Hi, I'd like us to build a towing AGV of the tunnel kind: a low driverless vehicle that drives under a castered rack, hooks on from below and tows it away. Our dealers sell to parts plants and warehouses that already own the racks. The dealers also commission and repair the vehicles, so it should need only ordinary tools and parts they can order. I reckon on 300 a year, at a build cost of €6,000 at most, or there's no margin left for them.

The racks are fixed. Loaded they weigh 1,000 kg and need 430 N at the hook. Their lowest point is 320 mm above the floor. Their casters leave 500 mm, so stay within 470 mm wide, and within 1,500 mm long over everything. Each rack has two 35 mm holes in steel plates at that 320 mm height, on its centreline, 457 mm apart. I want at least 25 mm of hold in them, and either one must be able to take the whole pull. Hooking on should take 2 seconds at most, and stopping a little off the holes mustn't break or stall anything. It only drives forwards, at 40 m/min or better with a full rack. Floors are dry and indoors (IP20 will do), with dips up to 8 mm and slopes up to 1%. The 30 mm magnetic tape and 13.56 MHz tags are already down. Use 24 V, which is what the dealers' chargers give, with an hour and a half of full-pull towing per charge. Keep it under 200 kg.

People walk in these aisles, so it has to stop for them and meet ISO 3691-4, and it needs an emergency stop. If it dies under a rack with a flat battery, two people with hand tools must be able to get both out of the way.

## Design

## What the racks fix

The hook pull is 430 N. The vehicle's own rolling adds about 171 kg × 9.81 × 0.02 = 34 N, so towing on the level takes about 460 N. A 1% slope adds about 115 N for 1,171 kg, more than the 59 N of a start at 0.05 m/s². The design thrust is therefore 575 N.

The rack's 320 mm sets the height: the deck lies at 300 and the lowered hooks end at 305. With both holes engaged, the rack stays in line with the vehicle and has to be steered with it.

## Choosing the layout

| Choice | Taken | What loses, and why |
|---|---|---|
| Steering | One swivelling two-wheel unit in front, fixed wheels 850 mm behind | A fixed driven pair in a 470 mm body has a track of 420 at most and turns the rack with 2 × 320 N × 0.21 m = 134 N m. The swivel, held to 350 N sideways at the front hook, gives 350 × 0.648 = 227 N m about the rear axle |
| | | A single steered wheel needs a steering motor and its driver. Here the speed difference between two wheels does that work |
| | | A second swivel unit at the rear needs a 390 mm circle where the rear bay is 177 long. The vehicle grows from 1,321 to 1,534 mm |
| Motors | Side by side, one before and one behind the axle, with chains | In line with the wheels, two 176 mm motors, two plates and two tyres are 444 long and sweep a 467 mm circle. At most 460 is free between the walls |
| Hook | Pin lifted by springs, drawn down by a crank | An actuator that pushes the pin up stalls under the plate when the vehicle stops off the hole |
| Battery | Two 12 V 60 Ah lead-acid | Lithium is lighter, but 200 kg is kept without it and the cost aim is not helped |

## Thrust, grip and a dip in the floor

Each 300 W motor turns at 3,000 rpm, with 15:1 in the gearhead and 2:1 in the chain. That makes 100 rpm, and on 150 mm tyres 47 m/min. The wheels need 575 × 0.075 / 2 = 21.6 N m each and have 24 N m rated, 40 at peak. Rated thrust is 640 N.

Four springs press the unit down with 525 N. With its own weight the tyres carry 860 N. Rubber on clean concrete (0.8) then grips with 690 N. The springs are long and soft, 6 N/mm in all, so a 10 mm dip costs only 60 N and leaves 640 N of grip. The drive frame also rocks 3° each way on two fore-and-aft pins, which is 15 mm between the tyres, so both keep their load.

## Carrying the thrust into the body

Thrust acts at the floor, so it tips everything above it. The hard case is the unit pushed up 10 mm, where the tyres grip with 735 N.

- **Swivel:** a 40 mm hollow shaft in two 6908 bearings, 38 mm apart. The lower one takes 735 × 206 / 38 = 4.0 kN, against a static rating of about 10 kN.
- **Guide posts:** four, 16 mm thick, with two ball bushings on each. At the root a post takes 735 / 4 × 269 mm = 49 N m. Its section there has an M8 hole in it and 375 mm³ of modulus, so the bending stress is 132 MPa, where normalised C45 yields at about 305. The notch at the 1.5 mm root radius, the post screw's preload and fatigue still have to be worked out.
- **Drive crossmember:** the posts' seats are milled in one plane so that the posts stand parallel. The plate is screwed under two ledges, not welded, and the whole unit comes out downwards.

## Getting hold of the rack

Each pin is 30 mm thick, for the 35 mm hole; the two stand 457 apart, as the holes do. A pull of 430 N at its tip, 71 mm above the middle of the upper bush, bends it with 12 MPa, so the hole sets the diameter and strength does not. The pin rises 50 mm to 355. Its flanged guide bears in an 8 mm crossmember, which keeps the pull out of the deck.

Two tension springs lift the pin with 95 N at the bottom and 43 N at the top. If the hole isn't there, the pin waits under the plate. A worm gearmotor with a 26 mm crank presses it down through a roller; half a turn at 30 rpm takes 1 s. Drawing a pin that still bears 430 N takes an estimated 9.2 N m of the motor's 10 (16 at peak). This is to be tested.

## Materials and processes at 300 a year

Press tools or castings for the body would be paid off over few vehicles. Laser-cut sheet needs none.

| Pieces | Material | Process and what it asks |
|---|---|---|
| Body, deck, lid | S235, 2 to 8 mm | Laser or saw, fold, weld, powder coat; edges that a hand meets are broken |
| Drive frame, pin frames | S235, 4 to 12 | Laser or saw, fold the pin frames, weld; axle and rocker holes reamed in line afterwards |
| Carrier, drive crossmember | S235, 8 | Laser; bearing faces milled |
| Hubs, axle, swivel, pin guides, sprockets | C45 | Turn, mill, the wheels' sprockets from laser-cut rings; bearing seats from a common axis |
| Guide posts | C45 | Turn, induction harden, grind |
| Tow pins | Hardened shaft steel | Face, tap the soft core, grind |
| Washers, wheel spacers, guide sleeves | 11SMnPb30 | Turn from bar |
| Tyres | Natural rubber | Moulded on the hub, keyed by a groove and eight notches |
| Tape and tag brackets | Stainless 304 | Laser, the tag bracket also folded; non-magnetic |

Motors, drivers, chains, bearings, casters, rear wheels, batteries, switchgear and sensors are bought, in types a dealer can order.

## Power, stopping and cables

Four emergency stop buttons in series (on the lid, on both slanting faces of the nose and in the rear wall) and a bumper edge act on a safety relay. It drops two contactors in series and lets the spring-applied brakes fall in. A laser scanner in the nose stops the vehicle for people ahead. A safety-rated scanner would take a large share of €6,000, so this one is not rated.

The drive unit's cables rise through the swivel shaft, lined to 25 mm, into a free loop that takes ±90° and the suspension's stroke. Power leads run along the left wall and most signal leads along the right.

## Assembly and service

1. Weld and coat the body.
2. Build the drive unit and both pin units on the bench. Four M8 rods with nuts draw the drive unit's springs down.
3. Fit the pin units and the tag reader from below, then the drive unit; its six M5 screws go in from above.
4. Fit casters, rear wheels, scanner, bumper, lamp, the stop buttons in the walls, the brake release switch and electrical plates.
5. Strap in the batteries, hang the lid, screw on the deck.

The rear pin unit drops out through a hatch in the floor. An M10 screw under a hole in the deck lifts the tyres off the floor, so the bare vehicle rolls freely.

## Check against the brief

| Target | Verdict |
|---|---|
| 430 N, either hook alone | Met: one pin alone bends with 12 MPa, where even mild steel yields at 235; 575 N needed, 640 rated, 640 of grip in a 10 mm dip |
| Slope 1% | Met on a clean floor once the vehicle rolls. Dust (0.6) leaves 516 N, enough for the level only. A full-pull start on the slope at 0.1 m/s² would need about 690 N, 50 more than rated. The controller can't tell a slope, so it starts at 0.05 m/s² everywhere: 460 + 115 + 59 = 634 N. That is only just under the 640 rated, and is to be tested. Question to the buyer: are the slopes kept swept? |
| Under 320 high | Met: 305, hooks down, which leaves 7 when the rack's casters stand in an 8 mm dip |
| 470 wide, 1,500 long | Met: 420 and 1,321 |
| 25 mm of hold | Met: 35 on the level, of which 33 at full diameter. If the whole vehicle stands in an 8 mm dip, 27 are left, and 25 at full diameter. That sets the pins' length: 1 mm less would be 1 short there. The welded body's height tolerance is not in this sum and must be added to that length before release |
| Hooking in 2 s, off the hole | Met: 1 s; a blocked pin waits |
| 40 m/min | Met: 47 |
| Dips of 8 mm | Met: 10 mm of travel |
| Tape, tags, 24 V, IP20 | 24 V met. Tape and tags: the sensor hangs 27 mm and the reader 34 above the floor, which their data sheets must confirm. IP20 missed: the rear pin unit's hatch, 270 × 124 mm, is open underneath and leaves the switchgear within reach. It needs a cover. The wheel bays must stay open, so the electrical parts in them need IP20 of their own |
| 1.5 h per charge | To be tested: the wheels take 460 N × 0.785 m/s = 361 W, or about 22 A at an assumed 70% efficiency. With 2 A for controls that uses 36 of 60 Ah, and lead-acid gives less at that current |
| 200 kg | Met on paper: 150 kg planned, the pieces add up to an estimated 171 |
| ISO 3691-4 | Missed: the scanner is not safety rated, and the bumper edge lies 13 mm behind the lamp's dome, so it feels only low things. A safety-rated scanner must take this one's place, in a nose laid out for its size. Its field must reach past the stopping distance: even at full grip, (690 + 460) / 1,171 = 0.98 m/s², that is 0.31 m on the level, plus the way covered in the reaction time. It needs a safety relay of its own that resets by itself, or every passer-by would cost a walk to the Reset button |
| Emergency stop | Met with the vehicle in the open. Under a rack, met on paper: a rack that reaches over the button on the nose's lid leaves only 35 mm for a hand, so there is one more on each slanting face of the nose and one in the rear wall. Their heads end 215 above the floor, which leaves 320 − 215 = 105 mm. Reaching them there is to be tested |
| Flat battery under a rack | To be tested: a long key reaches the brakes' hand releases through the side walls only with the swivel within 15° of straight, so the electric brake release is a key switch in the rear wall. With the isolator off, a small 24 V battery carried along with the tools and plugged into the charging socket gives the 2 × 0.4 A that let off both brakes at any angle. A battery is no hand tool, though. Question to the buyer: may it be used? If not, the brakes need a hand release within reach at every swivel angle. Rolling both away on the level takes 460 N, or 230 N from each of two people, and the gearheads' drag comes on top. The push needed, also with the swivel turned, is what the test must show |
| Ordinary tools, parts on order | Met: the drive unit comes out with hexagon keys. Its springs then still push with 525 − 60 = 465 N, which would ask for a bench press when it is put together again. Four M8 rods 120 mm long, with nuts, come with the vehicle instead and take 116 N each. With 16 mm in the guide post, 7 in the plate and 7 in the nut, 90 are left for the 78 that the springs let go. The rods must also take the post screws' places, one by one, before the unit is taken apart, or the springs throw the crossmember up |
| €6,000 | Not costed. Laser-cut sheet, lead-acid and a swivel without a motor serve it; the rated scanner works against it |

One more weak spot: a side pull of about 430 N at a hook would lift the inner wheels. Only the controller prevents it: it lowers the motor current as the swivel turns, and so keeps the side pull under 350 N. Before release this must be tried in tight turns with a full rack, and a lost steering signal must stop the vehicle.

## To be done next

The model below doesn't have the safety-rated scanner or the hatch's cover yet.

1. Before release: lay out the nose for that scanner, find room for its safety relay, and design the hatch's cover.
2. Before release: try the scanner, the stop buttons, the brake release switch and the push under a rack.
3. Before release: cost the vehicle with them.
4. Before release: try the slower start with a full rack on a 1% slope, and tight turns with it.
5. Before release: add the body's height tolerance to the pins' length, and work out the guide posts' notch, preload and fatigue.

design.py (build123d, millimetres) builds the pieces and their assembly, and ends with product, the parts list, where each made piece names the folder of its shop programs. Its other words: bodies: what moves as one, the first standing still; joins: how the copies of a body hold; joints: a tree, each at 0 in the pose drawn; stops: copies that meet at the end of a range; couples: gears, screws, belts and cables; followers: pushed along until they touch; rolls: how it runs on the floor; springs: their two ends; cables: drawn only; order: each copy with the way it comes from, and how far; show: about six seconds of the product at work; along: threaded on before the wire is fixed; carries: the load of its use; yearly: how many are made in a year; spec: the ratings, loads, sizes and flows of such a product; drives: what moves each axis; tolerances: datums, sizes and fits that matter, by piece. Part 1 of 4:

FILE: design.py
"""Tunnel-type towing AGV: a welded steel body, a sprung, swivelling and rocking two-wheel drive unit, two lifting tow pins.

The nose is at y = 0 and the vehicle drives toward -y; its left side is +x.
"""
import math

from build123d import *


# ---------------------------------------------------------------- stock and standards
T2, T3, T4, T5, T6, T8 = 2, 3, 4, 5, 6, 8  # sheet and plate
CLEAR = {3: 3.4, 4: 4.5, 5: 5.5, 6: 6.6, 8: 9, 10: 11}  # ISO 273 clearance holes
PITCH = {3: 0.5, 4: 0.7, 5: 0.8, 6: 1, 8: 1.25, 10: 1.5}  # ISO 261 coarse threads
SINK = 2.24  # ISO 10642 head over thread
PANEL_HOLE, PANEL_THREAD = 22.3, 22  # IEC 60947-5-1
LEAD_IN, SLIP_FIT, PRESS_FIT = 0.5, 0.02, 0.02  # chamfer of seats; play of a shaft in its bore; interference of bearings
EDGE_BREAK = 0.3  # on the cut edges of the body's panels, where a hand meets them

# ---------------------------------------------------------------- body
WIDTH, LENGTH, DECK_Z, SILL_Z = 420, 1280, 300, 28
INNER = WIDTH - 2 * T5
NOSE_TOP, NOSE_LOW, FACET, SWEEP = 262, 134, 162, 64
NOSE_ANGLE = math.atan2(SWEEP, (WIDTH - FACET) / 2)
CORNER_Y = SWEEP + T2 * math.cos(NOSE_ANGLE)
STEP_Y, SLOPE_Y, SLOPE_RISE = 292, 296, 2
FRONT_Y, FRONT_TOP = 78, 150
SHELF_Y, SHELF_Z = 4, 57
FRONT_HOLES, FRONT_HOLE_Z = 122, 79
SHELF_HOLES = [(-51, 65), (51, 65), (0, 29)]
SEAM_X, SEAM = 130, (94, 1)  # the shelf's seam stands open between its stitch welds
BUMPER_Y, BUMPER_FLANGE, BUMPER_HOLE_Z = 14, 26, 43
BUMPER_HOLES, BUMPER_CENTRE_HOLE = (-184, -76, 76, 184), 11
EDGE_LENGTH, EDGE_Z, EDGE_HEIGHT, EDGE_NOSE = 376, 31, 9, -3
RAIL_HEIGHT, RAIL_DEPTH, RAIL_WALL, RAIL_FOOT = 12, 6, 1.5, 24
RAIL_SCREWS, RAIL_SCREW_Y, RAIL_LEAD_Z = (-165, -55, 55, 165), 31, 0.5
REAR_Y = LENGTH - T3
BEAM_TOP = DECK_Z - T3 - T5  # crossmembers
BEAM_Z = BEAM_TOP - T8
BULKHEAD_Y = (625, 935, 1097)
FLOOR_TOP = SILL_Z + T4
GATE, GATE_Z = 280, 80  # opening of the battery bulkhead
PIN_HATCH = (270, 124)  # the rear pin unit drops out through the floor
TRUNK_X, TRUNK_Z, GROMMET_HOLE, GROMMET_BORE = 183, 242, 36, 28  # cable trunks along both walls, clear of the batteries' way out
SPLASH_Y, SPLASH_Z = (127, 285), 170  # the wall between the drive's bay and the electronics
INLET_X, INLET_Z, LOOP_X, LOOP_Z = 120, 228, -70, 270  # where the trunks and the swivel's cable loop pass it, and the loop's height
LEDGE_W, LEDGE_Y, LEDGE_SCREW_Y = 20, STEP_Y + 2 * T3, (460, 860, 1260)
LEDGE_LENGTH = REAR_Y - LEDGE_Y
LEDGE_X = (INNER - LEDGE_W) / 2
DECK_GAP, DECK_SCREW_Y = 1, 313
DECK_SCREWS = [(0, DECK_SCREW_Y), *[(s * LEDGE_X, y) for s in (1, -1) for y in LEDGE_SCREW_Y]]  # those at the edges
JACK_Y, JACK_HOLE, RACK_Y, RACK_D, RACK_THREAD, RACK_L = 409, 30, 1162, 24, 18, 32  # the key hole over the jack screw; the rack sensor
ISOLATOR_X, ISOLATOR_KEY, SOCKET_X, RELEASE_X, REAR_PANEL_Z = 120, 28, 40, 168, 245  # isolator, charging socket and brake release switch
VENTS, VENT_PITCH, VENT_X = 8, 14, -110

# ---------------------------------------------------------------- nose and lid
LID_W, LID_INSET, LID_GAP = 378, 18, 1
LID_Z = NOSE_TOP - T2
LID_HOLES = [(-184, 85), (184, 85), (-71, 26), (71, 26)]
TAB_L, TAB_W, TAB_HOLE = 30, 22, 21
HINGE_X, HINGE_Y, HINGE_SIZE, HINGE_LEAF, KNUCKLE = 140, 264, 40, 3, 8
HINGE_HOLES = (24, 13)  # apart, and from the pin
HINGE_Z = NOSE_TOP + KNUCKLE / 2
STEP_BEND = (STEP_Y + 2 * T3 - HINGE_Y, DECK_Z - 2 * T3 - HINGE_Z)  # the open lid leans on the deck's bend
LID_OPEN = round(90 + math.degrees(math.atan2(*STEP_BEND) - math.asin((2 * T3 - KNUCKLE / 2) / math.hypot(*STEP_BEND))), 1)
TOP_SCREW_Y = 282
HINGE_BAR_W, LID_BAR_L = 20, 360  # flat bars under both leaves
GUARD_W, GUARD_FACET, GUARD_Y, SPACER = 358, 198, (58, 99, 196), 10
GUARD_Z = NOSE_TOP + SPACER
GUARD_SCREWS = [(s * x, y) for s in (-1, 1) for x, y in ((92, 72), (171, 106), (171, 188))]
BUTTONS = {"Start": (-86, 155), "Stop": (-86, 98), "Reset": (86, 155), "Power": (86, 98)}
BEZEL_D, BEZEL_H, CAP_D, BUTTON_WELL, BUTTON_DEPTH = 29, 14, 23, 33, 34
ESTOP, MUSHROOM_D, MUSHROOM_TOP, ESTOP_WELL = (-148, 128), 40, 23, 46
MUSHROOM_DISC, MUSHROOM_CROWN = 20, 38
STOP_X, REAR_STOP_X, STOP_Z = 145, -165, 195  # the stop buttons in the nose's slanting faces and the rear wall, for a hand under a rack
ALARM_Y, ALARM_FACE, ALARM_WINDOW, ALARM_BODY, ALARM_DEPTH = 123, (76, 70, 18), (86, 74), 56, 24
ALARM_SCREWS, ALARM_SLOTS, ALARM_SLOT_PITCH, ALARM_RIBS = (62, 56), 10, 6.5, 10
HANDLE_Y, HANDLE_L, HANDLE_H, HANDLE_SCREWS, HANDLE_FOOT = 43, 118, 30, 102, (23, 22, 4)
LAMP_Z, LAMP_D, LAMP_RISE, LAMP_Y, LAMP_SEAM, LAMP_THREAD, LAMP_RING = 198, 54, 16, 24, 14, 16, 37
SCANNER, SCANNER_H, SCANNER_SCREWS, SCANNER_CABLE_Z, SCANNER_BOOT = 50, 70, 40, 75, 10
SCANNER_Y = FRONT_Y - 0.5 - SCANNER / 2
SCANNER_Z = SHELF_Z + T4

# ---------------------------------------------------------------- drive unit
SWIVEL_Y, SWIVEL_RANGE, SWING_R = 360, 90, 195
WHEEL_D, WHEEL_W, TRACK, RIM_D = 150, 40, 280, 134
RIM_GROOVE, NOTCHES, NOTCH_D, NOTCH_DEPTH = (128, 6), 8, 10, 2.5  # they key the tyre to the rim, sideways and round
AXLE_Z = WHEEL_D / 2
FRAME_IN, FRAME_L, FRAME_LOW, FRAME_HIGH = 180, 286, 50, 55
FRAME_OUT = FRAME_IN / 2 + T6
FRAME_TOP = AXLE_Z + FRAME_HIGH + T6
AXLE_D, AXLE_THREAD, TUBE_D, TUBE_WALL, SPACER_D, END_WASHER_T = 20, 16, 30, 4, 26, 4
WHEEL_BEARING, WHEEL_GROOVE = (20, 47, 14), (49.5, 1.85)  # 6204, DIN 472
BEARING_X = TRACK / 2 - WHEEL_BEARING[2]
STACK_X = TRACK / 2 + WHEEL_BEARING[2]
AXLE_L = 2 * STACK_X - 1
CHAIN_X, CHAIN_PITCH, ROLLER_D, CHAIN_LINKS = 111, 9.525, 6.35, 42  # ISO 606 06B-1
SMALL_TEETH, LARGE_TEETH, TOOTH_W, SEAT_R, FLANK, ADDENDUM = 15, 30, 5, 3.3, 22, 2
HUB_PILOT, HUB_BOSS, SPROCKET_PCD, SPROCKET_THREAD, HUB_PCD, HUB_HOLE_D, HUB_HOLE_DEPTH = 50, 78, 66, 13, 104, 20, 33
MOTOR_OFFSET, MOTOR_SQUARE, MOTOR_PCD, MOTOR_PILOT, MOTOR_SHAFT, MOTOR_SHAFT_L, TENSION = 90, 90, 104, 34, 15, 28, 5
MOTOR_BOLTS = MOTOR_PCD / math.sqrt(2)
MOTOR_OUTLET = 23  # cable outlets above the axis
GEARHEAD_L, CAN_L, BRAKE_D, BRAKE_L = 58, 80, 70, 38
BRAKE_KEY, KEY_HOLE, KEY_SLOT = 6, 14, (120, 10)  # a long hexagon key reaches each brake's hand release through the side wall, with the swivel within 15 degrees
KEY, KEY_L, KEY_SEAT, KEYWAY, KEY_AT = 5, 16, 3, 2.3, 17  # DIN 6885 A
PINION_HUB, PINION_L, PINION_SCREW = 32, 16, 5
CASE_W, CASE_ENDS, CASE_LOW, CASE_FOOT, CASE_SCREW, CASE_GAP, CASE_EAR = 14, (-68, 125), 54, 18, 11, 3, 62  # the chain guard; it slides clear of the tyre before it drops
TAPE_SENSOR, TAPE_Z, TAPE_SCREWS, TAPE_BRACKET_SCREWS, TAPE_BRACKET_Z = (190, 18, 40), 27, 160, 80, 100
TAPE_Y, TAPE_SINK = -FRAME_L / 2 - T4, 5.5
TAPE_CABLE_X, TAPE_CABLE_Z, FRAME_HOLE, FRAME_BORE = 68, 114, 30, 24
ROCKER_Z, ROCKER_RANGE, ROCKER_GAP, ROCKER_PLAY = 148, 3, 2, 0.3  # the frame rocks on two fore-and-aft pins until it meets the swivel shaft's flange
ROCKER_PIN, ROCKER_PIN_L, ROCKER_THREAD, ROCKER_SEAT, ROCKER_FLATS = 12, 20, 16, 4, 70  # ISO 7379
ROCKER_BUSH = (14, 12, 20, 1)  # outside, length, flange and its thickness
ROCKER_LUG_Y = ROCKER_FLATS / 2 + ROCKER_PLAY + ROCKER_BUSH[3]

# ---------------------------------------------------------------- swivel and suspension
SHAFT_D, SHAFT_BORE, SHAFT_FLANGE, SHAFT_FLANGE_T, SHAFT_COLLAR, SHAFT_TOP = 40, 28, 76, 20, 46, 236
SHAFT_Z = FRAME_TOP + ROCKER_GAP
SHAFT_PITCH, SHAFT_NUT = 1.5, (58, 9)  # DIN 981 KM 8
LINER, LINER_SINK = (25, 21, 35, 1.5), (38, 3)  # bore, length, flange and its thickness; the lower one's counterbore
RADIAL, RADIAL_Z, RADIAL_SHOULDER, RADIAL_FLOAT = (40, 62, 12), (162, 200), 56, 0.6  # 6908; the upper outer ring floats
HOUSING_D, HOUSING_FLANGE, HOUSING_FLANGE_T, HOUSING_PCD = 74, 104, 12, 90
HOUSING_TOP = RADIAL_Z[1] + RADIAL[2]
CARRIER, CARRIER_T, CARRIER_Z, TRAVEL = (404, 140), 7.5, 180, 10  # 8 mm plate, its underside milled flat
CARRIER_TOP = CARRIER_Z + CARRIER_T
POSTS, POST_D, POST_THREAD, POST_WASHER = (350, 84), 16, 16, 32
POST_ROOT = 1.5  # radius under the collar, which the sunk bushing clears at the stop
POST_SEAT = (35, 1.5)  # milled in one plane; the posts float in them until their screws are tightened
BUSHING_D, BUSHING_L, BUSHING_SEAT = 28, 37, 38  # LM16UU
SLEEVE_D, SLEEVE_L, SLEEVE_BORE, SLEEVE_FLANGE, SLEEVE_FLANGE_T, SLEEVE_PCD = 34, 95, 22, 54, 6, 44
SLEEVE_Z = CARRIER_Z - SLEEVE_FLANGE_T
POST_Z, COLLAR_Z, POST_TOP = SLEEVE_Z - TRAVEL, SLEEVE_Z + SLEEVE_L + TRAVEL, BEAM_Z + POST_SEAT[1]
SPRING_D, SPRING_WIRE, SPRING_COILS, SPRING_FREE = 44, 3, 8, 184  # 525 N in all; with the unit's weight 860 N on the tyres, 800 N in a dip of 10
SPRING_L = BEAM_Z - CARRIER_TOP
DRIVE_BEAM, DRIVE_BEAM_TAIL = (-63, 70), (140, 110)  # from the swivel's axis: its edges at the walls; the corner of its wider middle
BEAM_SCREW_Y, DECK_STANDOFF_D = (-55, 0, 55), 7.1  # it is screwed under both ledges, and carries the deck's front on a standoff
BEAM_SCREWS = [(s * LEDGE_X, y) for s in (1, -1) for y in BEAM_SCREW_Y]
BEAM_CLAMPS = [(s * x, y) for s in (1, -1) for x, y in ((120, 85), (120, -50))]  # holes that hold it while the seats are milled
JACK_AT, JACK_HEAD_Z, JACK_L, JACK_STUD, JACK_NUT, JACK_LIFT = JACK_Y - SWIVEL_Y, 278, 45, 20, (17, 60), 9  # M10; screwed down, it lifts the tyres off the floor
CUP_D, CUP_BORE, CUP_FLANGE, CUP_FLOOR = 34, 26, 44, 4
CUP_Z = JACK_HEAD_Z - TRAVEL - 1
JACK_TURN = 360 * (JACK_HEAD_Z + JACK_LIFT - CUP_Z) / PITCH[10]
LUG_W, LUG_T, LUG_H, LUG_R, LUG_X = 30, 12, 35, 84, 18  # the rear rocker pin goes in between the two stop lugs
PEG_D, PEG_L, PEG_RIM, PEG_THREAD, BUFFER_D, BUFFER_L = 16, 25, 22, 14, 26, 22
PEGS = [(s * LUG_R, -LUG_X - (LUG_T + BUFFER_D) / 2) for s in (1, -1)]
MODULE, GEAR_TEETH, POT_TEETH, GEAR_W, GEAR_HUB_L, GEAR_HUB, POT_HUB, BACKLASH = 1, 74, 44, 6, 9, 48, 18, 0.08
GEAR_Z, GEAR_BORE = SHAFT_TOP - GEAR_W, 36
POT_X = MODULE * (GEAR_TEETH + POT_TEETH) / 2
POT_D, POT_H, POT_SHAFT, POT_THREAD, POT_Z = 36, 20, 6, 10, 221
POT_RISER, POT_FOOT, POT_SCREWS = 95, 112, 24

# ---------------------------------------------------------------- tow pins
PIN_Y, PIN_D, PIN_FIT, PIN_TOP, STROKE = (562, 1019), 30, 0.05, DECK_Z + 5, 50
PIN_CHAMFER, PIN_CENTRE = 2, 6
FLANGE_D, FLANGE_TOP, FLANGE_PCD, FLANGE_BORE, FLANGE_SINK = 80, DECK_Z + 1, 60, 11, 7
GUIDE_D, GUIDE_L, BUSH, BUSH_FIT = 45, 76, (34, 20), 0.05
WIPER, WIPER_FIT, WIPER_LIP, WIPER_DROP = (40, 5, 8), 0.1, 0.5, 3  # outside, height of its case, height over the lip
WIPER_Z = PIN_TOP - PIN_CHAMFER - WIPER_DROP - WIPER[2]  # the lip stays under the lowered pin's chamfer
PIN_BEAM, PIN_MOUNT = 120, (60, 88)
CAGE_IN, CAGE_WEB, CAGE_LEG, CAGE_Z, CAGE_R = 136, 110, 60, 148, 12  # pin frame
SLIDER_FACE, WORM_FACE = -CAGE_IN / 2 - T8, CAGE_IN / 2 + T6
BLOCK_Z, BLOCK_H, BLOCK_W, BLOCK_X, WING_W, WING_X = 155, 16, 50, (-66, 57), 62, 44
SLIDER_D, SLIDER_L, SLIDER_THREAD, SLIDERS, SLIDER_PLAY, OVERRUN = 8, 12, 11, 32, 0.4, 2  # the slots run on past both ends of the stroke
PIN_SEAT, PIN_THREAD = 8, 16  # the pin stands in a pocket of the block, drawn down by an M8 screw
PIN_Z = BLOCK_Z + BLOCK_H - PIN_SEAT
PIN_BUFFER_D, PIN_BUFFER_T = 44, FLANGE_TOP - GUIDE_L - STROKE - BLOCK_Z - BLOCK_H  # it meets the guide at the top of the stroke
SLIDER_Z = BLOCK_Z + BLOCK_H / 2
SWITCH_Z, SWITCH_GAP, SWITCH_L = (BLOCK_Z + 2, BLOCK_Z + BLOCK_H + STROKE - 2), 1, 35
ROLLER, ROLLER_SHIM = (8, 22, 7), 1  # 608
CRANK_R, CRANK_X, CRANK_HUB, CRANK_END, CRANK_PIN = (STROKE + OVERRUN) / 2, 58, 28, 18, 4  # at top centre the roller stands clear of the block
FLAG_W, FLAG_R = 10, 38  # the crank's tip passes a sensor at top centre
ROLLER_Z = BLOCK_Z + BLOCK_H + ROLLER[1] / 2
CRANK_Z = ROLLER_Z + CRANK_R
WORM_SHAFT, WORM_SHAFT_L, WORM_THREAD, WORM_BOX, WORM_CAN = 12, WORM_FACE - CRANK_X, 12, (82, 58, 38), (50, 75)  # 9.2 N m draw a pin that bears 430 N
WORM_SCREWS = [(s * SLIDERS / 2, z) for s in (-1, 1) for z in (6, -40)]
LIFT_D, LIFT_WIRE, LIFT_COILS, LIFT_FREE, LIFT_X, LIFT_Y, LIFT_HOLE = 18, 1.6, 29, 78, 33, 5, 22  # tension springs: 43 N with the pin up, 95 N with it down
ANCHOR_D, ANCHOR_L, ANCHOR_Z, ANCHOR_STEP, ANCHOR_BAR = 5, 30, (105, 268), 8, (90, 20)
YOKE_NECK, YOKE_SCREWS, YOKE_THREAD = 16, 36, 9
LIFT_Z = ANCHOR_Z[0] - (ANCHOR_D + LIFT_WIRE) / 2
LIFT_L = ANCHOR_Z[1] - ANCHOR_Z[0] + ANCHOR_D + LIFT_WIRE

# ---------------------------------------------------------------- support wheels
CASTER_X, CASTER_Y, CASTER_H, CASTER_WHEEL, CASTER_TRAIL, CASTER_PAD_END = 140, 146, 100, (75, 28), 22, 200
REAR_X, REAR_AXLE_Y, REAR_H, REAR_WHEEL = 185, 1210, 155, (125, 32)  # close to the walls, against a side pull on the pins
REAR_BORE, REAR_HUB, REAR_COLLAR = 15, 24, (24, 8)  # the wheel's bore and length on its axle bush; the bush's collar
REAR_LEG_X = REAR_X - REAR_HUB / 2 - REAR_COLLAR[1]
REAR_FLANGE, REAR_TOE, REAR_SCREWS, REAR_SCREW_X = (75, 100), 36, (30, 70), 117
CASTER_PLATE, CASTER_HOLES = (100, 80), (80, 60)

# ---------------------------------------------------------------- supply and controls
BATTERY, BATTERY_X, BATTERY_Y, POLES, POLE_Y, POLE_H = (168, 260, 175), 85, 781, 100, -105, 8
BATTERY_Z = FLOOR_TOP + T2
POLE_AT, POLE_Z, POLE_THREAD, LUG_L, POLE_FUSE = BATTERY_Y + POLE_Y, BATTERY_Z + BATTERY[2] + POLE_H, 10, 24, (20, 50, 16)
OUTER_POLE, INNER_POLE = BATTERY_X + POLES / 2, BATTERY_X - POLES / 2
BATTERY_GRIP, BATTERY_PLAY = (140, 20, 38), 1
BATTERY_TRAY, TRAY_RIM = (2 * BATTERY_X + BATTERY[0] + 2 * BATTERY_PLAY + 2 * T2, 302), 40
KERB, KERB_SCREWS, ROD_L = (200, 16, 12), 160, 195
KERBS = BATTERY[1] + 2 * BATTERY_PLAY + KERB[1]
STRAP_W, STRAP_PAD_L, STRAP_PADS, STRAP_PAD = 30, 60, 180, (6, 4)  # the pad: as cut, as squeezed
STRAP_Z = BATTERY_Z + BATTERY[2] + STRAP_PAD[1]
TRAY, TRAY_Y, TRAY_Z, TRAY_SCREWS = (372, 158), 179, SPLASH_Z + T3, (358, 70)
TRAY_TOP = TRAY_Z + T4
BOARD, BOARD_T, BOARD_R, BOARD_SCREWS, STANDOFF, STANDOFF_D = (170, 130), 1.6, 3, (160, 120), 12, 4.2
BOARD_Z = TRAY_Z + STANDOFF
DRIVER, DRIVER_X, DRIVER_SCREWS, DRIVER_PLUGS = (72, 110, 30), 130, (50, 122), 10
POWER_PLATE, POWER_Y, POWER_SCREWS = (356, 124), 1166, (200, 104)
POWER_Z = REAR_H + T8 + SPACER
POWER_TOP = POWER_Z + T4
DIN_X, DIN_L, DIN_SCREWS, DIN_W, DIN_H = -74, 204, 192, 35, 7.5  # EN 60715 TH35-7.5
DIN_UNITS = {"Delay relay": (-166, (6, 84, 62)), "Safety relay": (-150, (23, 84, 62)), "Converter": (-119, (35, 84, 55)), "Pin driver": (-80, (18, 84, 62)),
             "Precharge resistor": (-53, (12, 60, 42)), "Terminal block": (-15, (62, 60, 42))}
PIN_DRIVERS = (-10, 10)
CONTACTOR_X, CONTACTOR, CONTACTOR_SCREWS, STUD_COVER = (54, 102), (40, 52), 54, (24, 16)
FUSE_X, FUSE, FUSE_SCREWS = 148, (28, 60, 22), 70
READER, READER_Z, READER_SCREWS, READER_BRACKET_Z, READER_BRACKET_SCREWS = (80, 50, 22), 34, 64, 85, 50
READER_Y, PLASTIC_THREAD = BULKHEAD_Y[0] - 42, 10
CLIP_X, CLIP_BORE, CLIP_H, LID_CLIP_Y, TRAY_CLIP_Y = 178, 9, 16, 214, 190  # both ends of the lid's cable loops
CABLE_HOLE, CABLE_BORE, LEAD_HOLE, LEAD_BORE, BUMPER_CABLE_Z, PAD_CABLE_Y = 18, 14, 11, 7, 41, 108
# The controller's plugs, from the middle of the board: along its front, rear, right and left edges
PLUGS = {"Start": (-66, -56), "Stop": (-55, -56), "Release": (-38, -56), "Scanner": (-14, -56), "Lamp": (12, -56), "Alarm": (29, -56), "Right driver": (46, -56), "Left driver": (65, -56),
         "Safety": (-64, 56), "Rear pin": (-46, 56), "Front pin": (-28, 56), "Rack": (-13, 56), "Pin drivers": (2, 56), "Steering": (17, 56), "Tape": (32, 56), "Reader": (48, 56), "Supply": (66, 56),
         "Left brake": (-77, 8), "Right brake": (-77, -4), "Battery": (77, 12), "Power": (77, -22)}
LATCHED, LATCHED_PITCH, LATCHED_PEG, PEG_HOLE = {"Safety": 4, "Release": 5, "Left brake": 2, "Right brake": 2}, 3.96, (1.5, 3.4), 1.4  # JST VH: their ways; the locating peg, from pin 1
SIDE_PLUGS = ("Left brake", "Right brake", "Battery", "Power")  # they lie along the board's short edges

UP, DOWN, TO_LEFT, TO_RIGHT, TO_FRONT, TO_REAR = (0, 0, 0), (180, 0, 0), (90, 90, 0), (90, -90, 0), (90, 0, 0), (-90, 0, 0)  # where a piece's z points
ON = (Align.CENTER, Align.CENTER, Align.MIN)
UNDER = (Align.CENTER, Align.CENTER, Align.MAX)


# ================================================================ sketches that many pieces share
def grid(across, along):
    """The four corners of a hole pattern."""
    return [(sx * across / 2, sy * along / 2) for sx in (1, -1) for sy in (-1, 1)]


def ring(pcd, count, start=0):
    """Points on a pitch circle."""
    return [(pcd / 2 * math.cos(a), pcd / 2 * math.sin(a)) for a in (math.radians(start + 360 * k / count) for k in range(count))]


SPROCKET_SCREWS, HUB_HOLES, FLANGE_SCREWS = ring(SPROCKET_PCD, 4, 45), ring(HUB_PCD, 8, 22.5), ring(FLANGE_PCD, 4, 45)
HOUSING_SCREWS, SLEEVE_SCREWS = ring(HOUSING_PCD, 4, 45), ring(SLEEVE_PCD, 4, 45)
NOTCH_R = (RIM_D + NOTCH_D) / 2 - NOTCH_DEPTH
CASE_SCREWS = (CASE_ENDS[0] - CASE_SCREW, CASE_ENDS[1] + CASE_SCREW)
KERB_HOLES, INLETS = grid(KERB_SCREWS, KERBS), (INLET_X, -INLET_X, LOOP_X)


def shifted(points, dx, dy):
    return [(x + dx, y + dy) for x, y in points]


def both_sides(*half):
    """An outline that is symmetric about x = 0, from its half."""
    return [*half, *[(-x, y) for x, y in reversed(half)]]


def outline(points, radius=0):
    with BuildSketch() as sketch:
        with BuildLine():
            Polyline(*points, close=True)
        make_face()
        if radius:
            fillet(sketch.vertices(), radius)
    return sketch.sketch


def folded(middle_line, thickness, radius=None):
    """The section of a folded sheet; the inner radius is one thickness unless given."""
    with BuildSketch() as sketch:
        with BuildLine():
            FilletPolyline(*middle_line, radius=(radius or thickness) + thickness / 2)
        trace(line_width=thickness)
    return sketch.sketch


def turned(*corners):
    """Half the section of a round piece about z, from corners (diameter, z) or (diameter, z, chamfer)."""
    with BuildSketch() as sketch:
        with BuildLine():
            Polyline(*[(d / 2, z) for d, z, *_ in corners], close=True)
        make_face()
        for d, z, size in (c for c in corners if len(c) == 3):
            chamfer(sketch.vertices().sort_by_distance((d / 2, z, 0))[0], size)
    return Plane.XZ * sketch.sketch


def groove(d, size, z):
    """Corners for turned(): a circlip's groove from z up."""
    floor, width = size
    return [(d, z), (floor, z), (floor, z + width), (d, z + width)]


def tapped(thread, depth, mouth=0, way=1):
    """Corners for turned(): a blind tapped hole on the axis, from its drill point to its mouth."""
    core, drilled = round(thread - PITCH[thread] + 0.01, 1), depth + 3 * PITCH[thread]
    point = drilled + core / 2 * math.tan(math.radians(20))
    return [(d, mouth + way * z) for d, z in ((0, point), (core, drilled), (core, depth), (thread, depth), (thread, 0))]


def nose_outline(inset, width, rear):
    """The plan of the nose, drawn in from its three facets."""
    corner = FACET / 2 - inset * math.tan(NOSE_ANGLE / 2)
    return both_sides((corner, inset), (width / 2, inset + (width / 2 - corner) * math.tan(NOSE_ANGLE)), (width / 2, rear))


def pitch_radius(teeth):
    return CHAIN_PITCH / 2 / math.sin(math.pi / teeth)


def sprocket_gaps(teeth):
    """ISO 606 tooth gaps: a roller seat and two straight flanks."""
    a, reach = math.radians(FLANK), 2 * ADDENDUM
    x, y = -SEAT_R * math.sin(a), SEAT_R * math.cos(a)
    with BuildSketch() as gap:
        with BuildLine():
            RadiusArc((x, -y), (x, y), SEAT_R)
            Polyline((x, y), (reach, y + (reach - x) * math.tan(a)), (reach, -y - (reach - x) * math.tan(a)), (x, -y))
        make_face()
    with BuildSketch() as sketch:
        with PolarLocations(pitch_radius(teeth), teeth):
            add(gap.sketch)
    return sketch.sketch


def gear_outline(teeth):
    """Involute teeth of 20 degrees, one on +x."""
    pitch, pressure = MODULE * teeth / 2, math.radians(20)
    base, radii = pitch * math.cos(pressure), (pitch - 1.25 * MODULE, pitch, pitch + MODULE)
    involute = lambda a: math.tan(a) - a
    half = lambda r: (math.pi * MODULE / 2 - BACKLASH) / (2 * pitch) + involute(pressure) - involute(math.acos(min(base / r, 1)))
    point = lambda r, k, side: (r * math.cos(2 * math.pi * k / teeth + side * half(r)), r * math.sin(2 * math.pi * k / teeth + side * half(r)))
    with BuildSketch() as sketch:
        with BuildLine():
            for k in range(teeth):
                ThreePointArc(*[point(r, k, -1) for r in radii])
                RadiusArc(point(radii[2], k, -1), point(radii[2], k, 1), -radii[2])
                ThreePointArc(*[point(r, k, 1) for r in reversed(radii)])
                RadiusArc(point(radii[0], k, 1), point(radii[0], k + 1, -1), -radii[0])
        make_face()
    return sketch.sketch


# ================================================================ the welded body
def make_side_wall():
    """x runs from the cheek's tip to the tail, y up from the sill."""
    corners = [(SHELF_Y, SILL_Z), (LENGTH, SILL_Z), (LENGTH, DECK_Z), (SLOPE_Y, DECK_Z), (CORNER_Y, NOSE_TOP + SLOPE_RISE),
               (CORNER_Y, NOSE_LOW), (FRONT_Y, NOSE_LOW), (FRONT_Y, SHELF_Z), (SHELF_Y, SHELF_Z)]
    with BuildPart() as wall:
        extrude(outline([(y - SHELF_Y, z - SILL_Z) for y, z in corners]), T5, dir=(0, 0, 1))
        with BuildSketch():
            with Locations((SWIVEL_Y - SHELF_Y, AXLE_Z - SILL_Z)), GridLocations(2 * MOTOR_OFFSET, 0, 2, 1):
                SlotOverall(*KEY_SLOT)  # way to the brakes' hand release
        extrude(amount=T5, mode=Mode.SUBTRACT)
    return wall.part


def make_floor():
    length = BULKHEAD_Y[2] + T3 - BULKHEAD_Y[0]
    with BuildPart() as floor:
        with BuildSketch():
            Rectangle(INNER, length, align=(Align.CENTER, Align.MIN))
            with Locations((0, BATTERY_Y - BULKHEAD_Y[0])):
                with GridLocations(2 * BATTERY_X, 0, 2, 1):
                    RectangleRounded(120, 200, 15, mode=Mode.SUBTRACT)
                with Locations(*KERB_HOLES):
                    Circle(4 / 2, mode=Mode.SUBTRACT)
            with Locations((0, PIN_Y[1] - BULKHEAD_Y[0])):
                RectangleRounded(*PIN_HATCH, 8, mode=Mode.SUBTRACT)
        extrude(amount=T4)
    return floor.part


def make_front_wall():
    with BuildPart() as wall:
        with BuildSketch():
            Rectangle(INNER, FRONT_TOP - SILL_Z, align=(Align.CENTER, Align.MIN))
            with Locations((0, FRONT_HOLE_Z - SILL_Z)), GridLocations(FRONT_HOLES, 0, 2, 1):
                Circle(CLEAR[5] / 2, mode=Mode.SUBTRACT)
            with Locations((0, SCANNER_CABLE_Z - SILL_Z), (0, BUMPER_CABLE_Z - SILL_Z)):
                Circle(LEAD_HOLE / 2, mode=Mode.SUBTRACT)
        extrude(amount=T4)
    return wall.part


def make_rear_wall():
    with BuildPart() as wall:
        with BuildSketch():
            Rectangle(INNER, DECK_Z - T3 - SILL_Z, align=(Align.CENTER, Align.MIN))
            with Locations(*[(x, REAR_PANEL_Z - SILL_Z) for x in (ISOLATOR_X, SOCKET_X, RELEASE_X)], (REAR_STOP_X, STOP_Z - SILL_Z)):
                Circle(PANEL_HOLE / 2, mode=Mode.SUBTRACT)
            with Locations((VENT_X, REAR_PANEL_Z - SILL_Z)), GridLocations(VENT_PITCH, 0, VENTS, 1):
                SlotOverall(50, 5, rotation=90, mode=Mode.SUBTRACT)
        extrude(amount=T3)
    return wall.part


def bulkhead_outline():
    with BuildSketch() as sketch:
        Rectangle(INNER, BEAM_TOP - FLOOR_TOP, align=(Align.CENTER, Align.MIN))
        with Locations((0, TRUNK_Z - FLOOR_TOP)), GridLocations(2 * TRUNK_X, 0, 2, 1):
            Circle(GROMMET_HOLE / 2, mode=Mode.SUBTRACT)
    return sketch.sketch


def make_drive_bulkhead():
    with BuildPart() as bulkhead:
        extrude(bulkhead_outline(), T3)
        with Locations((0, READER_BRACKET_Z - FLOOR_TOP)), GridLocations(READER_BRACKET_SCREWS, 0, 2, 1):
            Hole(3 / 2)
    return bulkhead.part


def make_battery_bulkhead():  # open in the middle for the batteries' leads and air
    with BuildPart() as bulkhead:
        extrude(bulkhead_outline(), T3)
        with BuildSketch():
            with Locations((0, GATE_Z - FLOOR_TOP)):
                RectangleRounded(GATE, DECK_Z, 10, align=(Align.CENTER, Align.MIN))
        extrude(amount=T3, mode=Mode.SUBTRACT)
    return bulkhead.part


def make_wheel_bulkhead():
    with BuildPart() as bulkhead:
        with BuildSketch():
            Rectangle(INNER, REAR_H - FLOOR_TOP, align=(Align.CENTER, Align.MIN))
        extrude(amount=T3)
    return bulkhead.part


def make_caster_pad():
    start = FRONT_Y + T4
    with BuildPart() as pad:
        with BuildSketch():
            Rectangle(INNER, CASTER_PAD_END - start, align=(Align.CENTER, Align.MIN))
            with Locations((0, SWIVEL_Y - start)):
                Circle(SWING_R, mode=Mode.SUBTRACT)
            with Locations((0, PAD_CABLE_Y - start)):
                Circle(CABLE_HOLE / 2, mode=Mode.SUBTRACT)
        extrude(amount=T8)
        with Locations((0, CASTER_Y - start)), GridLocations(2 * CASTER_X, 0, 2, 1), Locations(*grid(*CASTER_HOLES)):
            Hole(8 / 2)
    return pad.part


def make_wheel_pad():
    start = BULKHEAD_Y[2]
    with BuildPart() as pad:
        with BuildSketch():
            Rectangle(INNER, REAR_Y - start, align=(Align.CENTER, Align.MIN))
            with Locations((0, POWER_Y - start)):
                RectangleRounded(160, 100, 15, mode=Mode.SUBTRACT)
        extrude(amount=T8)
        with Locations((0, REAR_AXLE_Y - start)), GridLocations(2 * REAR_SCREW_X, 0, 2, 1), Locations(*grid(*REAR_SCREWS)):
            Hole(8 / 2)
        with Locations((0, POWER_Y - start)), Locations(*grid(*POWER_SCREWS)):
            Hole(4 / 2)
    return pad.part


def make_splash_wall():  # it stands on the caster pad, carries the control tray and ends under the hinge bar; z = 0 is the underside of its level part
    front, rear = SPLASH_Y[0] + T3 / 2 - TRAY_Y, SPLASH_Y[1] - T3 / 2 - TRAY_Y
    with BuildPart() as wall:
        extrude(Plane.YZ * folded([(front, CASTER_H + T8 - SPLASH_Z), (front, T3 / 2), (rear, T3 / 2), (rear, LID_Z - T6 - SPLASH_Z)], T3), INNER / 2, both=True)
        with Locations(*[Location((x, rear, INLET_Z - SPLASH_Z), TO_FRONT) for x in INLETS]):
            Hole(GROMMET_HOLE / 2, T3)
        with Locations(*grid(*TRAY_SCREWS)):
            Hole(4 / 2)
    return wall.part


def make_pin_crossmember():  # the pin unit is screwed under it, with its flange in the bore
    with BuildPart() as beam:
        with BuildSketch():
            Rectangle(INNER, PIN_BEAM)
            Circle((FLANGE_D + 0.5) / 2, mode=Mode.SUBTRACT)
            with GridLocations(240, 0, 2, 1):
                RectangleRounded(116, 72, 15, mode=Mode.SUBTRACT)
            with Locations(*grid(*PIN_MOUNT)):
                Circle(CLEAR[8] / 2, mode=Mode.SUBTRACT)
        extrude(amount=T8)
    return beam.part


def make_deck_ledge():  # the deck lies on it, and the drive crossmember is screwed under it; y = 0 is its front end
    with BuildPart() as ledge:
        Box(LEDGE_W, LEDGE_LENGTH, T5, align=(Align.CENTER, Align.MIN, Align.MIN))
        with Locations(*[(0, y - LEDGE_Y) for y in LEDGE_SCREW_Y]):
            Hole(4 / 2)
        with Locations(*[(0, SWIVEL_Y + y - LEDGE_Y, T5) for y in BEAM_SCREW_Y]):
            CounterSinkHole(CLEAR[5] / 2, SINK * 5 / 2, counter_sink_angle=90)
    return ledge.part


def make_nose_face(dressed=True):
    corner = FACET / 2 - T2 / 2 * math.tan(NOSE_ANGLE / 2)
    end = (WIDTH / 2 - T2 / 2 * math.sin(NOSE_ANGLE), SWEEP + T2 / 2 * math.cos(NOSE_ANGLE))
    with BuildPart() as face:
        extrude(folded(both_sides(end, (corner, T2 / 2)), T2), NOSE_TOP - NOSE_LOW, dir=(0, 0, 1))
        with Locations(Location((0, 0, LAMP_Z - NOSE_LOW), TO_FRONT)):
            Hole(LAMP_D / 2 + 1)
        with Locations(*[Pos(Z=-NOSE_LOW) * stop for stop in WALL_STOPS[:2]]):
            Hole(PANEL_HOLE / 2)
        if dressed:  # both corners and the lamp's hole, as the seams are ground flush
            upright, circles = face.edges().filter_by(Axis.Z).sort_by(Axis.X), face.edges().filter_by(GeomType.CIRCLE)
            chamfer([upright[0], upright[-1], circles.group_by(SortBy.RADIUS)[-1].sort_by(Axis.Y)[0]], EDGE_BREAK)
    return face.part


def make_nose_top():
    with BuildPart() as top:
        extrude(outline(nose_outline(T2, INNER, STEP_Y + T3), T2), T2, dir=(0, 0, 1))
        extrude(outline(nose_outline(LID_INSET - LID_GAP, LID_W + 2 * LID_GAP, HINGE_Y + LID_GAP / 2), 2), T2, dir=(0, 0, 1), mode=Mode.SUBTRACT)
        with Locations(*hinge_screws(1), (0, TOP_SCREW_Y)):
            Hole(CLEAR[4] / 2)
    return top.part


def hinge_screws(side):
    return [(s * HINGE_X + k * HINGE_HOLES[0] / 2, HINGE_Y + side * HINGE_HOLES[1]) for s in (1, -1) for k in (-1, 1)]


def flat_bar(length, width, thickness, holes):
    """A bar along x with M4 holes."""
    with BuildPart() as bar:
        Box(length, width, thickness, align=ON)
        with Locations(*holes):
            Hole(4 / 2)
    return bar.part


def make_hinge_bar():  # from wall to wall; it takes the hinges' moment
    return flat_bar(INNER, HINGE_BAR_W, T6, shifted([*hinge_screws(1), (0, TOP_SCREW_Y)], 0, -HINGE_Y - HINGE_HOLES[1]))


def make_lid_bar():
    return flat_bar(LID_BAR_L, HINGE_BAR_W, T6, [(x, 0) for x, _ in hinge_screws(-1)])


def make_nose_floor():
    with BuildPart() as floor:
        extrude(outline(nose_outline(T2, INNER, FRONT_Y), T2), T2, dir=(0, 0, 1))
    return floor.part


def make_lid_tab():  # the lid lies on it; the thread takes a transport screw
    with BuildPart() as tab:
        with BuildSketch():
            with Locations((0, TAB_L / 2 - TAB_HOLE)):
                RectangleRounded(TAB_W, TAB_L, 2)
        extrude(amount=T4)
        Hole(4 / 2)
    return tab.part


def make_lamp_bracket():
    height = LAMP_Z - NOSE_LOW - T2
    with BuildPart() as bracket:
        extrude(Plane.YZ * folded([(T3 / 2, height + 28), (T3 / 2, T3 / 2), (30, T3 / 2)], T3), 28, both=True)
        with Locations(Location((0, 0, height), TO_FRONT)):
            Hole(PANEL_HOLE / 2)
    return bracket.part


def make_shelf():
    with BuildPart() as shelf:
        with BuildSketch():
            Rectangle(INNER, FRONT_Y - SHELF_Y, align=(Align.CENTER, Align.MIN))
            with Locations(*[(x, y - SHELF_Y) for x, y in SHELF_HOLES]):
                Circle(CLEAR[4] / 2, mode=Mode.SUBTRACT)
            with Locations((0, FRONT_Y - SHELF_Y)), GridLocations(2 * SEAM_X, 0, 2, 1):
                Rectangle(*SEAM, align=(Align.CENTER, Align.MAX), mode=Mode.SUBTRACT)
            with Locations((0, SCANNER_Y - SHELF_Y)), GridLocations(SCANNER_SCREWS, 0, 2, 1):
                Circle(CLEAR[3] / 2, mode=Mode.SUBTRACT)
        extrude(amount=T3)
    return shelf.part


def make_bumper_plate():
    with BuildPart() as plate:
        extrude(Plane.YZ * folded([(T3 / 2, SHELF_Z - T3 - SILL_Z), (T3 / 2, T3 / 2), (BUMPER_FLANGE, T3 / 2)], T3), INNER / 2, both=True)
        with Locations(Location((0, 0, BUMPER_HOLE_Z - SILL_Z), TO_FRONT)):
            Hole(BUMPER_CENTRE_HOLE / 2)
            with Locations(*[(x, 0) for x in BUMPER_HOLES]):
                Hole(CLEAR[4] / 2)
        Box(8, 2 * BUMPER_FLANGE, 2 * T3 + 0.5, align=ON, mode=Mode.SUBTRACT)  # way for the bumper's lead
        with Locations(*[(x, RAIL_SCREW_Y - BUMPER_Y) for x in RAIL_SCREWS]):
            Hole(3 / 2)
    return plate.part


# ================================================================ covers
def make_deck():
    """The origin lies on top, over the step's face."""
    with BuildPart() as deck:
        section = folded([(T3 / 2, NOSE_TOP + DECK_GAP - DECK_Z), (T3 / 2, -T3 / 2), (LENGTH - STEP_Y, -T3 / 2)], T3)
        extrude(Plane.YZ * section, INNER / 2 - DECK_GAP, both=True)
        for y, d in ((JACK_Y, JACK_HOLE), (RACK_Y, RACK_THREAD + 0.5), *[(y, FLANGE_D + 2) for y in PIN_Y]):
            with Locations((0, y - STEP_Y)):
                Hole(d / 2)
        with Locations(*[(x, y - STEP_Y) for x, y in DECK_SCREWS]):
            CounterSinkHole(5 / 2, SINK * 4 / 2, counter_sink_angle=90)
    return deck.part


def make_lid():
    with BuildPart() as lid:
        extrude(outline(nose_outline(LID_INSET, LID_W, HINGE_Y - LID_GAP / 2), 1), T2, dir=(0, 0, 1))
        with Locations(*BUTTONS.values(), ESTOP):
            Hole(PANEL_HOLE / 2)
        with Locations(*GUARD_SCREWS, *hinge_screws(-1), *LID_HOLES, (-HANDLE_SCREWS / 2, HANDLE_Y), (HANDLE_SCREWS / 2, HANDLE_Y)):
            Hole(CLEAR[4] / 2)
        with Locations((0, ALARM_Y)):
            Hole(ALARM_BODY / 2 + 1)
            with Locations(*grid(*ALARM_SCREWS)):
                Hole(CLEAR[4] / 2)
    return lid.part


def make_guard_plate():
    with BuildPart() as guard:
        extrude(outline(both_sides((GUARD_FACET / 2, GUARD_Y[0]), (GUARD_W / 2, GUARD_Y[1]), (GUARD_W / 2, GUARD_Y[2])), 2), T2, dir=(0, 0, 1))
        with BuildSketch():
            with Locations((0, ALARM_Y)):
                RectangleRounded(*ALARM_WINDOW, 1)
            with Locations(*BUTTONS.values()):
                Circle(BUTTON_WELL / 2)
            with Locations(ESTOP):
                Circle(ESTOP_WELL / 2)
            with Locations(*GUARD_SCREWS):
                Circle(CLEAR[4] / 2)
        extrude(amount=T2, mode=Mode.SUBTRACT)
    return guard.part


def rail_section():
    """An extruded C with a foot; the origin lies on its back, at the height of the edge."""
    top, inside, mouth, foot = RAIL_HEIGHT / 2, RAIL_HEIGHT / 2 - RAIL_WALL, RAIL_HEIGHT / 2 - RAIL_WALL - 0.8, SILL_Z - EDGE_Z
    front, lip = -RAIL_DEPTH, RAIL_WALL - RAIL_DEPTH
    return [(front, -top), (RAIL_FOOT, -top), (RAIL_FOOT, foot), (0, foot), (0, top), (front, top), (front, mouth), (lip, mouth), (lip, inside),
            (-2, inside), (-2, -inside), (lip, -inside), (lip, -mouth), (front, -mouth)]


def make_bumper_rail():
    with BuildPart() as rail:
        extrude(Plane.YZ * outline(rail_section()), EDGE_LENGTH / 2, both=True)
        with Locations(*[(x, RAIL_SCREW_Y - BUMPER_Y) for x in RAIL_SCREWS]):
            Hole(CLEAR[3] / 2)
        with Locations(Location((0, 0, RAIL_LEAD_Z), TO_FRONT)):
            Hole(4 / 2)  # the edge's lead
    return rail.part


def make_scanner_plate():
    with BuildPart() as plate:
        with BuildSketch():
            RectangleRounded(SCANNER, SCANNER, 4)
            with GridLocations(SCANNER_SCREWS, 0, 2, 1):
                Circle(CLEAR[4] / 2, mode=Mode.SUBTRACT)
        extrude(amount=T4)
    return plate.part


# ================================================================ drive unit
def make_drive_side():
    """The origin is the axle; the gearhead drops into the open slot, and slides in its bolt slots to tension the chain."""
    with BuildPart() as side:
        with BuildSketch():
            with Locations((0, -FRAME_LOW)):
                Rectangle(FRAME_L, FRAME_LOW + FRAME_HIGH, align=(Align.CENTER, Align.MIN))
            with Locations((MOTOR_OFFSET, -FRAME_LOW)):
                SlotCenterToCenter(2 * FRAME_LOW, MOTOR_PILOT + TENSION + 1, rotation=90, mode=Mode.SUBTRACT)
            with Locations((MOTOR_OFFSET, 0)), Locations(*grid(MOTOR_BOLTS, MOTOR_BOLTS)):
                SlotCenterToCenter(TENSION, CLEAR[8], mode=Mode.SUBTRACT)
            with Locations((-MOTOR_OFFSET, 0)):
                Circle(KEY_HOLE / 2, mode=Mode.SUBTRACT)  # way to the other motor's hand release
        extrude(amount=T6)
        Hole(AXLE_D / 2)
    return side.part


def make_drive_top():
    """It roofs both chains; a spanner reaches the gearheads' inner bolts through the two slots."""
    with BuildPart() as top:
        with BuildSketch():
            RectangleRounded(2 * CHAIN_X + CASE_W, FRAME_L, 11)
            Circle(FRAME_HOLE / 2, mode=Mode.SUBTRACT)
            with Locations(*grid(116, 180)):
                RectangleRounded(44, 64, 10, mode=Mode.SUBTRACT)
            with Locations(*[(s * (FRAME_OUT + 4), s * (MOTOR_OFFSET - MOTOR_BOLTS / 2)) for s in (1, -1)]):
                SlotOverall(70, 8, rotation=90, mode=Mode.SUBTRACT)
        extrude(amount=T6)
        with Locations(*[(s * CHAIN_X, s * y) for s in (1, -1) for y in CASE_SCREWS]):
            Hole(4 / 2)
    return top.part


def make_chain_guard():
    """A hat section round the chain, with an ear over the motor's sprocket; the origin lies on the axle, in the chain's plane."""
    (near, far), top, face, reach = CASE_ENDS, FRAME_HIGH - T2 / 2, CASE_W / 2 + 1.5 * T2, CASE_LOW - 3 * T2
    with BuildPart() as guard:
        extrude(folded([(near - CASE_FOOT, top), (near, top), (near, -CASE_LOW), (far, -CASE_LOW), (far, top), (far + CASE_FOOT, top)], T2), CASE_W / 2, both=True)
        extrude(Plane.XZ * folded([(far, 0), (far, face), (CASE_EAR, face)], T2), reach, both=True)
        with Locations((0, 0, face)):
            Cylinder(WHEEL_D / 2 + CASE_GAP, T2, mode=Mode.SUBTRACT)
        with Locations(*[Location((x, FRAME_HIGH, 0), TO_REAR) for x in CASE_SCREWS]):
            Hole(CLEAR[4] / 2, T2)
    return guard.part


def make_drive_end():
    """It reaches down past the tape sensor, and shields it from motor and brake; the origin lies in the middle of its top edge."""
    top = FRAME_TOP - T6
    with BuildPart() as end:
        with BuildSketch():
            Rectangle(FRAME_IN, FRAME_LOW + FRAME_HIGH, align=(Align.CENTER, Align.MAX))
            with Locations((TAPE_CABLE_X, TAPE_CABLE_Z - top)):
                Circle(LEAD_HOLE / 2, mode=Mode.SUBTRACT)
        extrude(amount=T4)
        with Locations((0, TAPE_BRACKET_Z - top)), GridLocations(TAPE_BRACKET_SCREWS, 0, 2, 1):
            Hole(4 / 2)
    return end.part


def make_axle_tube():
    with BuildPart() as tube:
        Cylinder(TUBE_D / 2, FRAME_IN)
        Hole(TUBE_D / 2 - TUBE_WALL)
    return tube.part


def make_stop_lug():
    with BuildPart() as lug:
        Box(LUG_T, LUG_W, LUG_H, align=ON)
    return lug.part


def make_rocker_lug():
    """The origin lies on the pin's axis, in the inner face; both lugs are reamed in line after welding."""
    with BuildPart() as lug:
        Box(LUG_W, 2 * (ROCKER_Z - FRAME_TOP), LUG_T, align=ON)
        Hole(ROCKER_BUSH[0] / 2)
    return lug.part

def make_axle():
    d = AXLE_D - SLIP_FIT
    with BuildPart() as axle:
        revolve(turned(*tapped(8, AXLE_THREAD), (d, 0, 1), (d, AXLE_L, 1), *reversed(tapped(8, AXLE_THREAD, AXLE_L, -1))), Axis.Z)
    return axle.part


def make_wheel_spacer():
    length, bore = BEARING_X - FRAME_OUT, AXLE_D + 0.5
    with BuildPart() as spacer:
        revolve(turned((bore, 0), (SPACER_D, 0), (SPACER_D, length, LEAD_IN), (bore, length)), Axis.Z)
    return spacer.part


def end_washer(d):
    with BuildPart() as washer:
        revolve(turned((CLEAR[8], 0), (d, 0), (d, END_WASHER_T, LEAD_IN), (CLEAR[8], END_WASHER_T)), Axis.Z)
    return washer.part


def make_axle_washer():
    return end_washer(SPACER_D)


def make_post_washer():
    return end_washer(POST_WASHER)


def make_wheel_hub():
    """z = 0 is the middle of the tread; both 6204 bearings go in from outside, behind a DIN 472 circlip."""
    seat, width = WHEEL_BEARING[1] - PRESS_FIT, WHEEL_BEARING[2]
    face, back, outer = CHAIN_X + TOOTH_W / 2 - TRACK / 2, -WHEEL_W / 2, WHEEL_W / 2
    end, pilot = face - TOOTH_W + 0.5, HUB_PILOT - 0.05
    with BuildPart() as hub:
        revolve(turned((40, end), (pilot, end, LEAD_IN), (pilot, face), (HUB_BOSS, face, LEAD_IN), (HUB_BOSS, back), (RIM_D, back),
                       *groove(RIM_D, RIM_GROOVE, -RIM_GROOVE[1] / 2), (RIM_D, outer), (seat, outer, 1), *reversed(groove(seat, WHEEL_GROOVE, width)), (seat, -width), (40, -width)), Axis.Z)
        with PolarLocations(NOTCH_R, NOTCHES):
            Cylinder(NOTCH_D / 2, WHEEL_W / 2, align=UNDER, mode=Mode.SUBTRACT)
        with Locations((0, 0, back)), Locations(*HUB_HOLES):
            Cylinder(HUB_HOLE_D / 2, HUB_HOLE_DEPTH, align=ON, mode=Mode.SUBTRACT)  # blind, so that no finger reaches the chain
        with Locations((0, 0, face)), Locations(*SPROCKET_SCREWS):
            Cylinder(6 / 2, SPROCKET_THREAD, align=ON, mode=Mode.SUBTRACT)
            Cylinder(5 / 2, SPROCKET_THREAD + 3, align=ON, mode=Mode.SUBTRACT)
    return hub.part


def make_tyre():
    """Rubber of 70 Shore A, vulcanised on the hub; it fills the rim's groove and notches."""
    with BuildPart() as tyre:
        Cylinder(WHEEL_D / 2, WHEEL_W)
        fillet(tyre.edges().filter_by(GeomType.CIRCLE), 4)
        Hole(RIM_GROOVE[0] / 2 - 1)
        add(make_wheel_hub(), mode=Mode.SUBTRACT)
    return tyre.part


def sprocket_ring():
    with BuildPart() as blank:
        Cylinder(pitch_radius(LARGE_TEETH) + ADDENDUM, TOOTH_W, align=ON)
        Hole(HUB_PILOT / 2)
        with Locations(*SPROCKET_SCREWS):
            Hole(CLEAR[6] / 2)
    return blank.part


def make_wheel_sprocket():
    with BuildPart() as sprocket:
        add(sprocket_ring())
        extrude(sprocket_gaps(LARGE_TEETH), TOOTH_W, both=True, mode=Mode.SUBTRACT)
    return sprocket.part


def sprocket_blank():
    tip, plate = 2 * (pitch_radius(SMALL_TEETH) + ADDENDUM), PINION_L - TOOTH_W
    with BuildPart() as blank:
        revolve(turned((MOTOR_SHAFT, 0, LEAD_IN), (PINION_HUB, 0, LEAD_IN), (PINION_HUB, plate), (tip, plate), (tip, PINION_L), (MOTOR_SHAFT, PINION_L)), Axis.Z)
    return blank.part


def make_motor_sprocket():
    """z = 0 is the end of its hub; the set screw bears on the key."""
    with BuildPart() as sprocket:
        add(sprocket_blank())
        extrude(Pos(0, 0, PINION_L) * sprocket_gaps(SMALL_TEETH), TOOTH_W, both=True, mode=Mode.SUBTRACT)
        Box(MOTOR_SHAFT / 2 + KEYWAY, KEY, PINION_L, align=(Align.MIN, Align.CENTER, Align.MIN), mode=Mode.SUBTRACT)
        with Locations(Location((0, 0, PINION_SCREW), TO_LEFT)):
            Cylinder(4 / 2, PINION_HUB, align=ON, mode=Mode.SUBTRACT)
    return sprocket.part


def make_tape_bracket():
    """Stainless, so that it leaves the tape's field alone; the origin lies at the sensor's screws."""
    low, high = -10, TAPE_BRACKET_Z - TAPE_Z - TAPE_SENSOR[2] / 2
    with BuildPart() as bracket:
        extrude(outline(both_sides((TAPE_SCREWS / 2 + 10, low), (TAPE_SCREWS / 2 + 10, 14), (TAPE_BRACKET_SCREWS / 2 + 12, high + 14)), 3), T4, dir=(0, 0, 1))
        with BuildSketch():
            with Locations((0, high)), GridLocations(TAPE_BRACKET_SCREWS, 0, 2, 1):
                SlotCenterToCenter(6, CLEAR[4], rotation=90)
        extrude(amount=T4, mode=Mode.SUBTRACT)
        with GridLocations(TAPE_SCREWS, 0, 2, 1):
            Hole(4 / 2)
    return bracket.part


# ================================================================ swivel and suspension
def make_drive_crossmember(seats=True):
    """The drive unit's top plate, which carries the posts; the origin lies on the swivel's axis. The cable loop rises into the long window."""
    side = CARRIER[0] / 2
    with BuildPart() as beam:
        with BuildSketch():
            add(outline(both_sides((side, DRIVE_BEAM[0]), (side, DRIVE_BEAM[1]), DRIVE_BEAM_TAIL), 4))
            with Locations((LOOP_X / 2, 0)):
                RectangleRounded(40 - LOOP_X, 40, 15, mode=Mode.SUBTRACT)
            with Locations((INNER / 4, 0)):
                RectangleRounded(80, 70, 15, mode=Mode.SUBTRACT)
            with Locations(*grid(*POSTS), *BEAM_CLAMPS):
                Circle(CLEAR[8] / 2, mode=Mode.SUBTRACT)
            with Locations((0, JACK_AT)):
                Circle((CUP_D + 0.5) / 2, mode=Mode.SUBTRACT)
        extrude(amount=T8, dir=(0, 0, 1))
        with Locations(*BEAM_SCREWS):
            Hole(5 / 2)
        with Locations((0, DECK_SCREW_Y - SWIVEL_Y)):
            Hole(DECK_STANDOFF_D / 2)  # self-clinching standoff for the deck's front screw
        if seats:
            with Locations(*grid(*POSTS)):
                Cylinder(POST_SEAT[0] / 2, POST_SEAT[1], align=ON, mode=Mode.SUBTRACT)
    return beam.part


def make_swivel_shaft():
    """z = 0 is the flange's underside. The bearings slide on; the nut's thread ends at the gear's seat."""
    collar, top, d, pivot = RADIAL_Z[0] - SHAFT_Z, SHAFT_TOP - SHAFT_Z, SHAFT_D - SLIP_FIT, ROCKER_Z - SHAFT_Z
    step, seat = top - GEAR_W - GEAR_HUB_L, GEAR_BORE - SLIP_FIT
    with BuildPart() as shaft:
        revolve(turned((SHAFT_BORE, LINER_SINK[1], LEAD_IN), LINER_SINK, (LINER_SINK[0], 0), (SHAFT_FLANGE, 0), (SHAFT_FLANGE, SHAFT_FLANGE_T, LEAD_IN), (SHAFT_COLLAR, SHAFT_FLANGE_T),
                       (SHAFT_COLLAR, collar, LEAD_IN), (d, collar), (d, step, 1), (seat, step), (seat, top, LEAD_IN), (SHAFT_BORE, top, LEAD_IN)), Axis.Z)
        Box(SHAFT_FLANGE, ROCKER_FLATS, top, align=ON, mode=Mode.INTERSECT)
        with Locations(Location((0, -ROCKER_FLATS / 2, pivot), TO_FRONT), Location((0, ROCKER_FLATS / 2, pivot), TO_REAR)):
            Cylinder(ROCKER_PIN / 2, ROCKER_SEAT, align=UNDER, mode=Mode.SUBTRACT)
            Cylinder(10 / 2, ROCKER_FLATS / 2, align=UNDER, mode=Mode.SUBTRACT)
    return shaft.part


def make_swivel_housing():
    """z = 0 is the face that bears under the carrier. The lower bearing is pressed against its shoulder and takes the springs' load; the upper one slides in its seat."""
    low, top, seat = RADIAL_Z[0] - CARRIER_Z, HOUSING_TOP - CARRIER_Z, RADIAL[1] - PRESS_FIT
    floor = top - RADIAL[2] - RADIAL_FLOAT
    with BuildPart() as housing:
        revolve(turned((seat, low, 1), (HOUSING_D, low, LEAD_IN), (HOUSING_D, -HOUSING_FLANGE_T), (HOUSING_FLANGE, -HOUSING_FLANGE_T), (HOUSING_FLANGE, 0, LEAD_IN),
                       (HOUSING_D, 0), (HOUSING_D, top, 1), (RADIAL[1], top, 1), (RADIAL[1], floor), (RADIAL_SHOULDER, floor),
                       (RADIAL_SHOULDER, low + RADIAL[2]), (seat, low + RADIAL[2])), Axis.Z)
        with Locations(*HOUSING_SCREWS):
            Hole(6 / 2)
    return housing.part
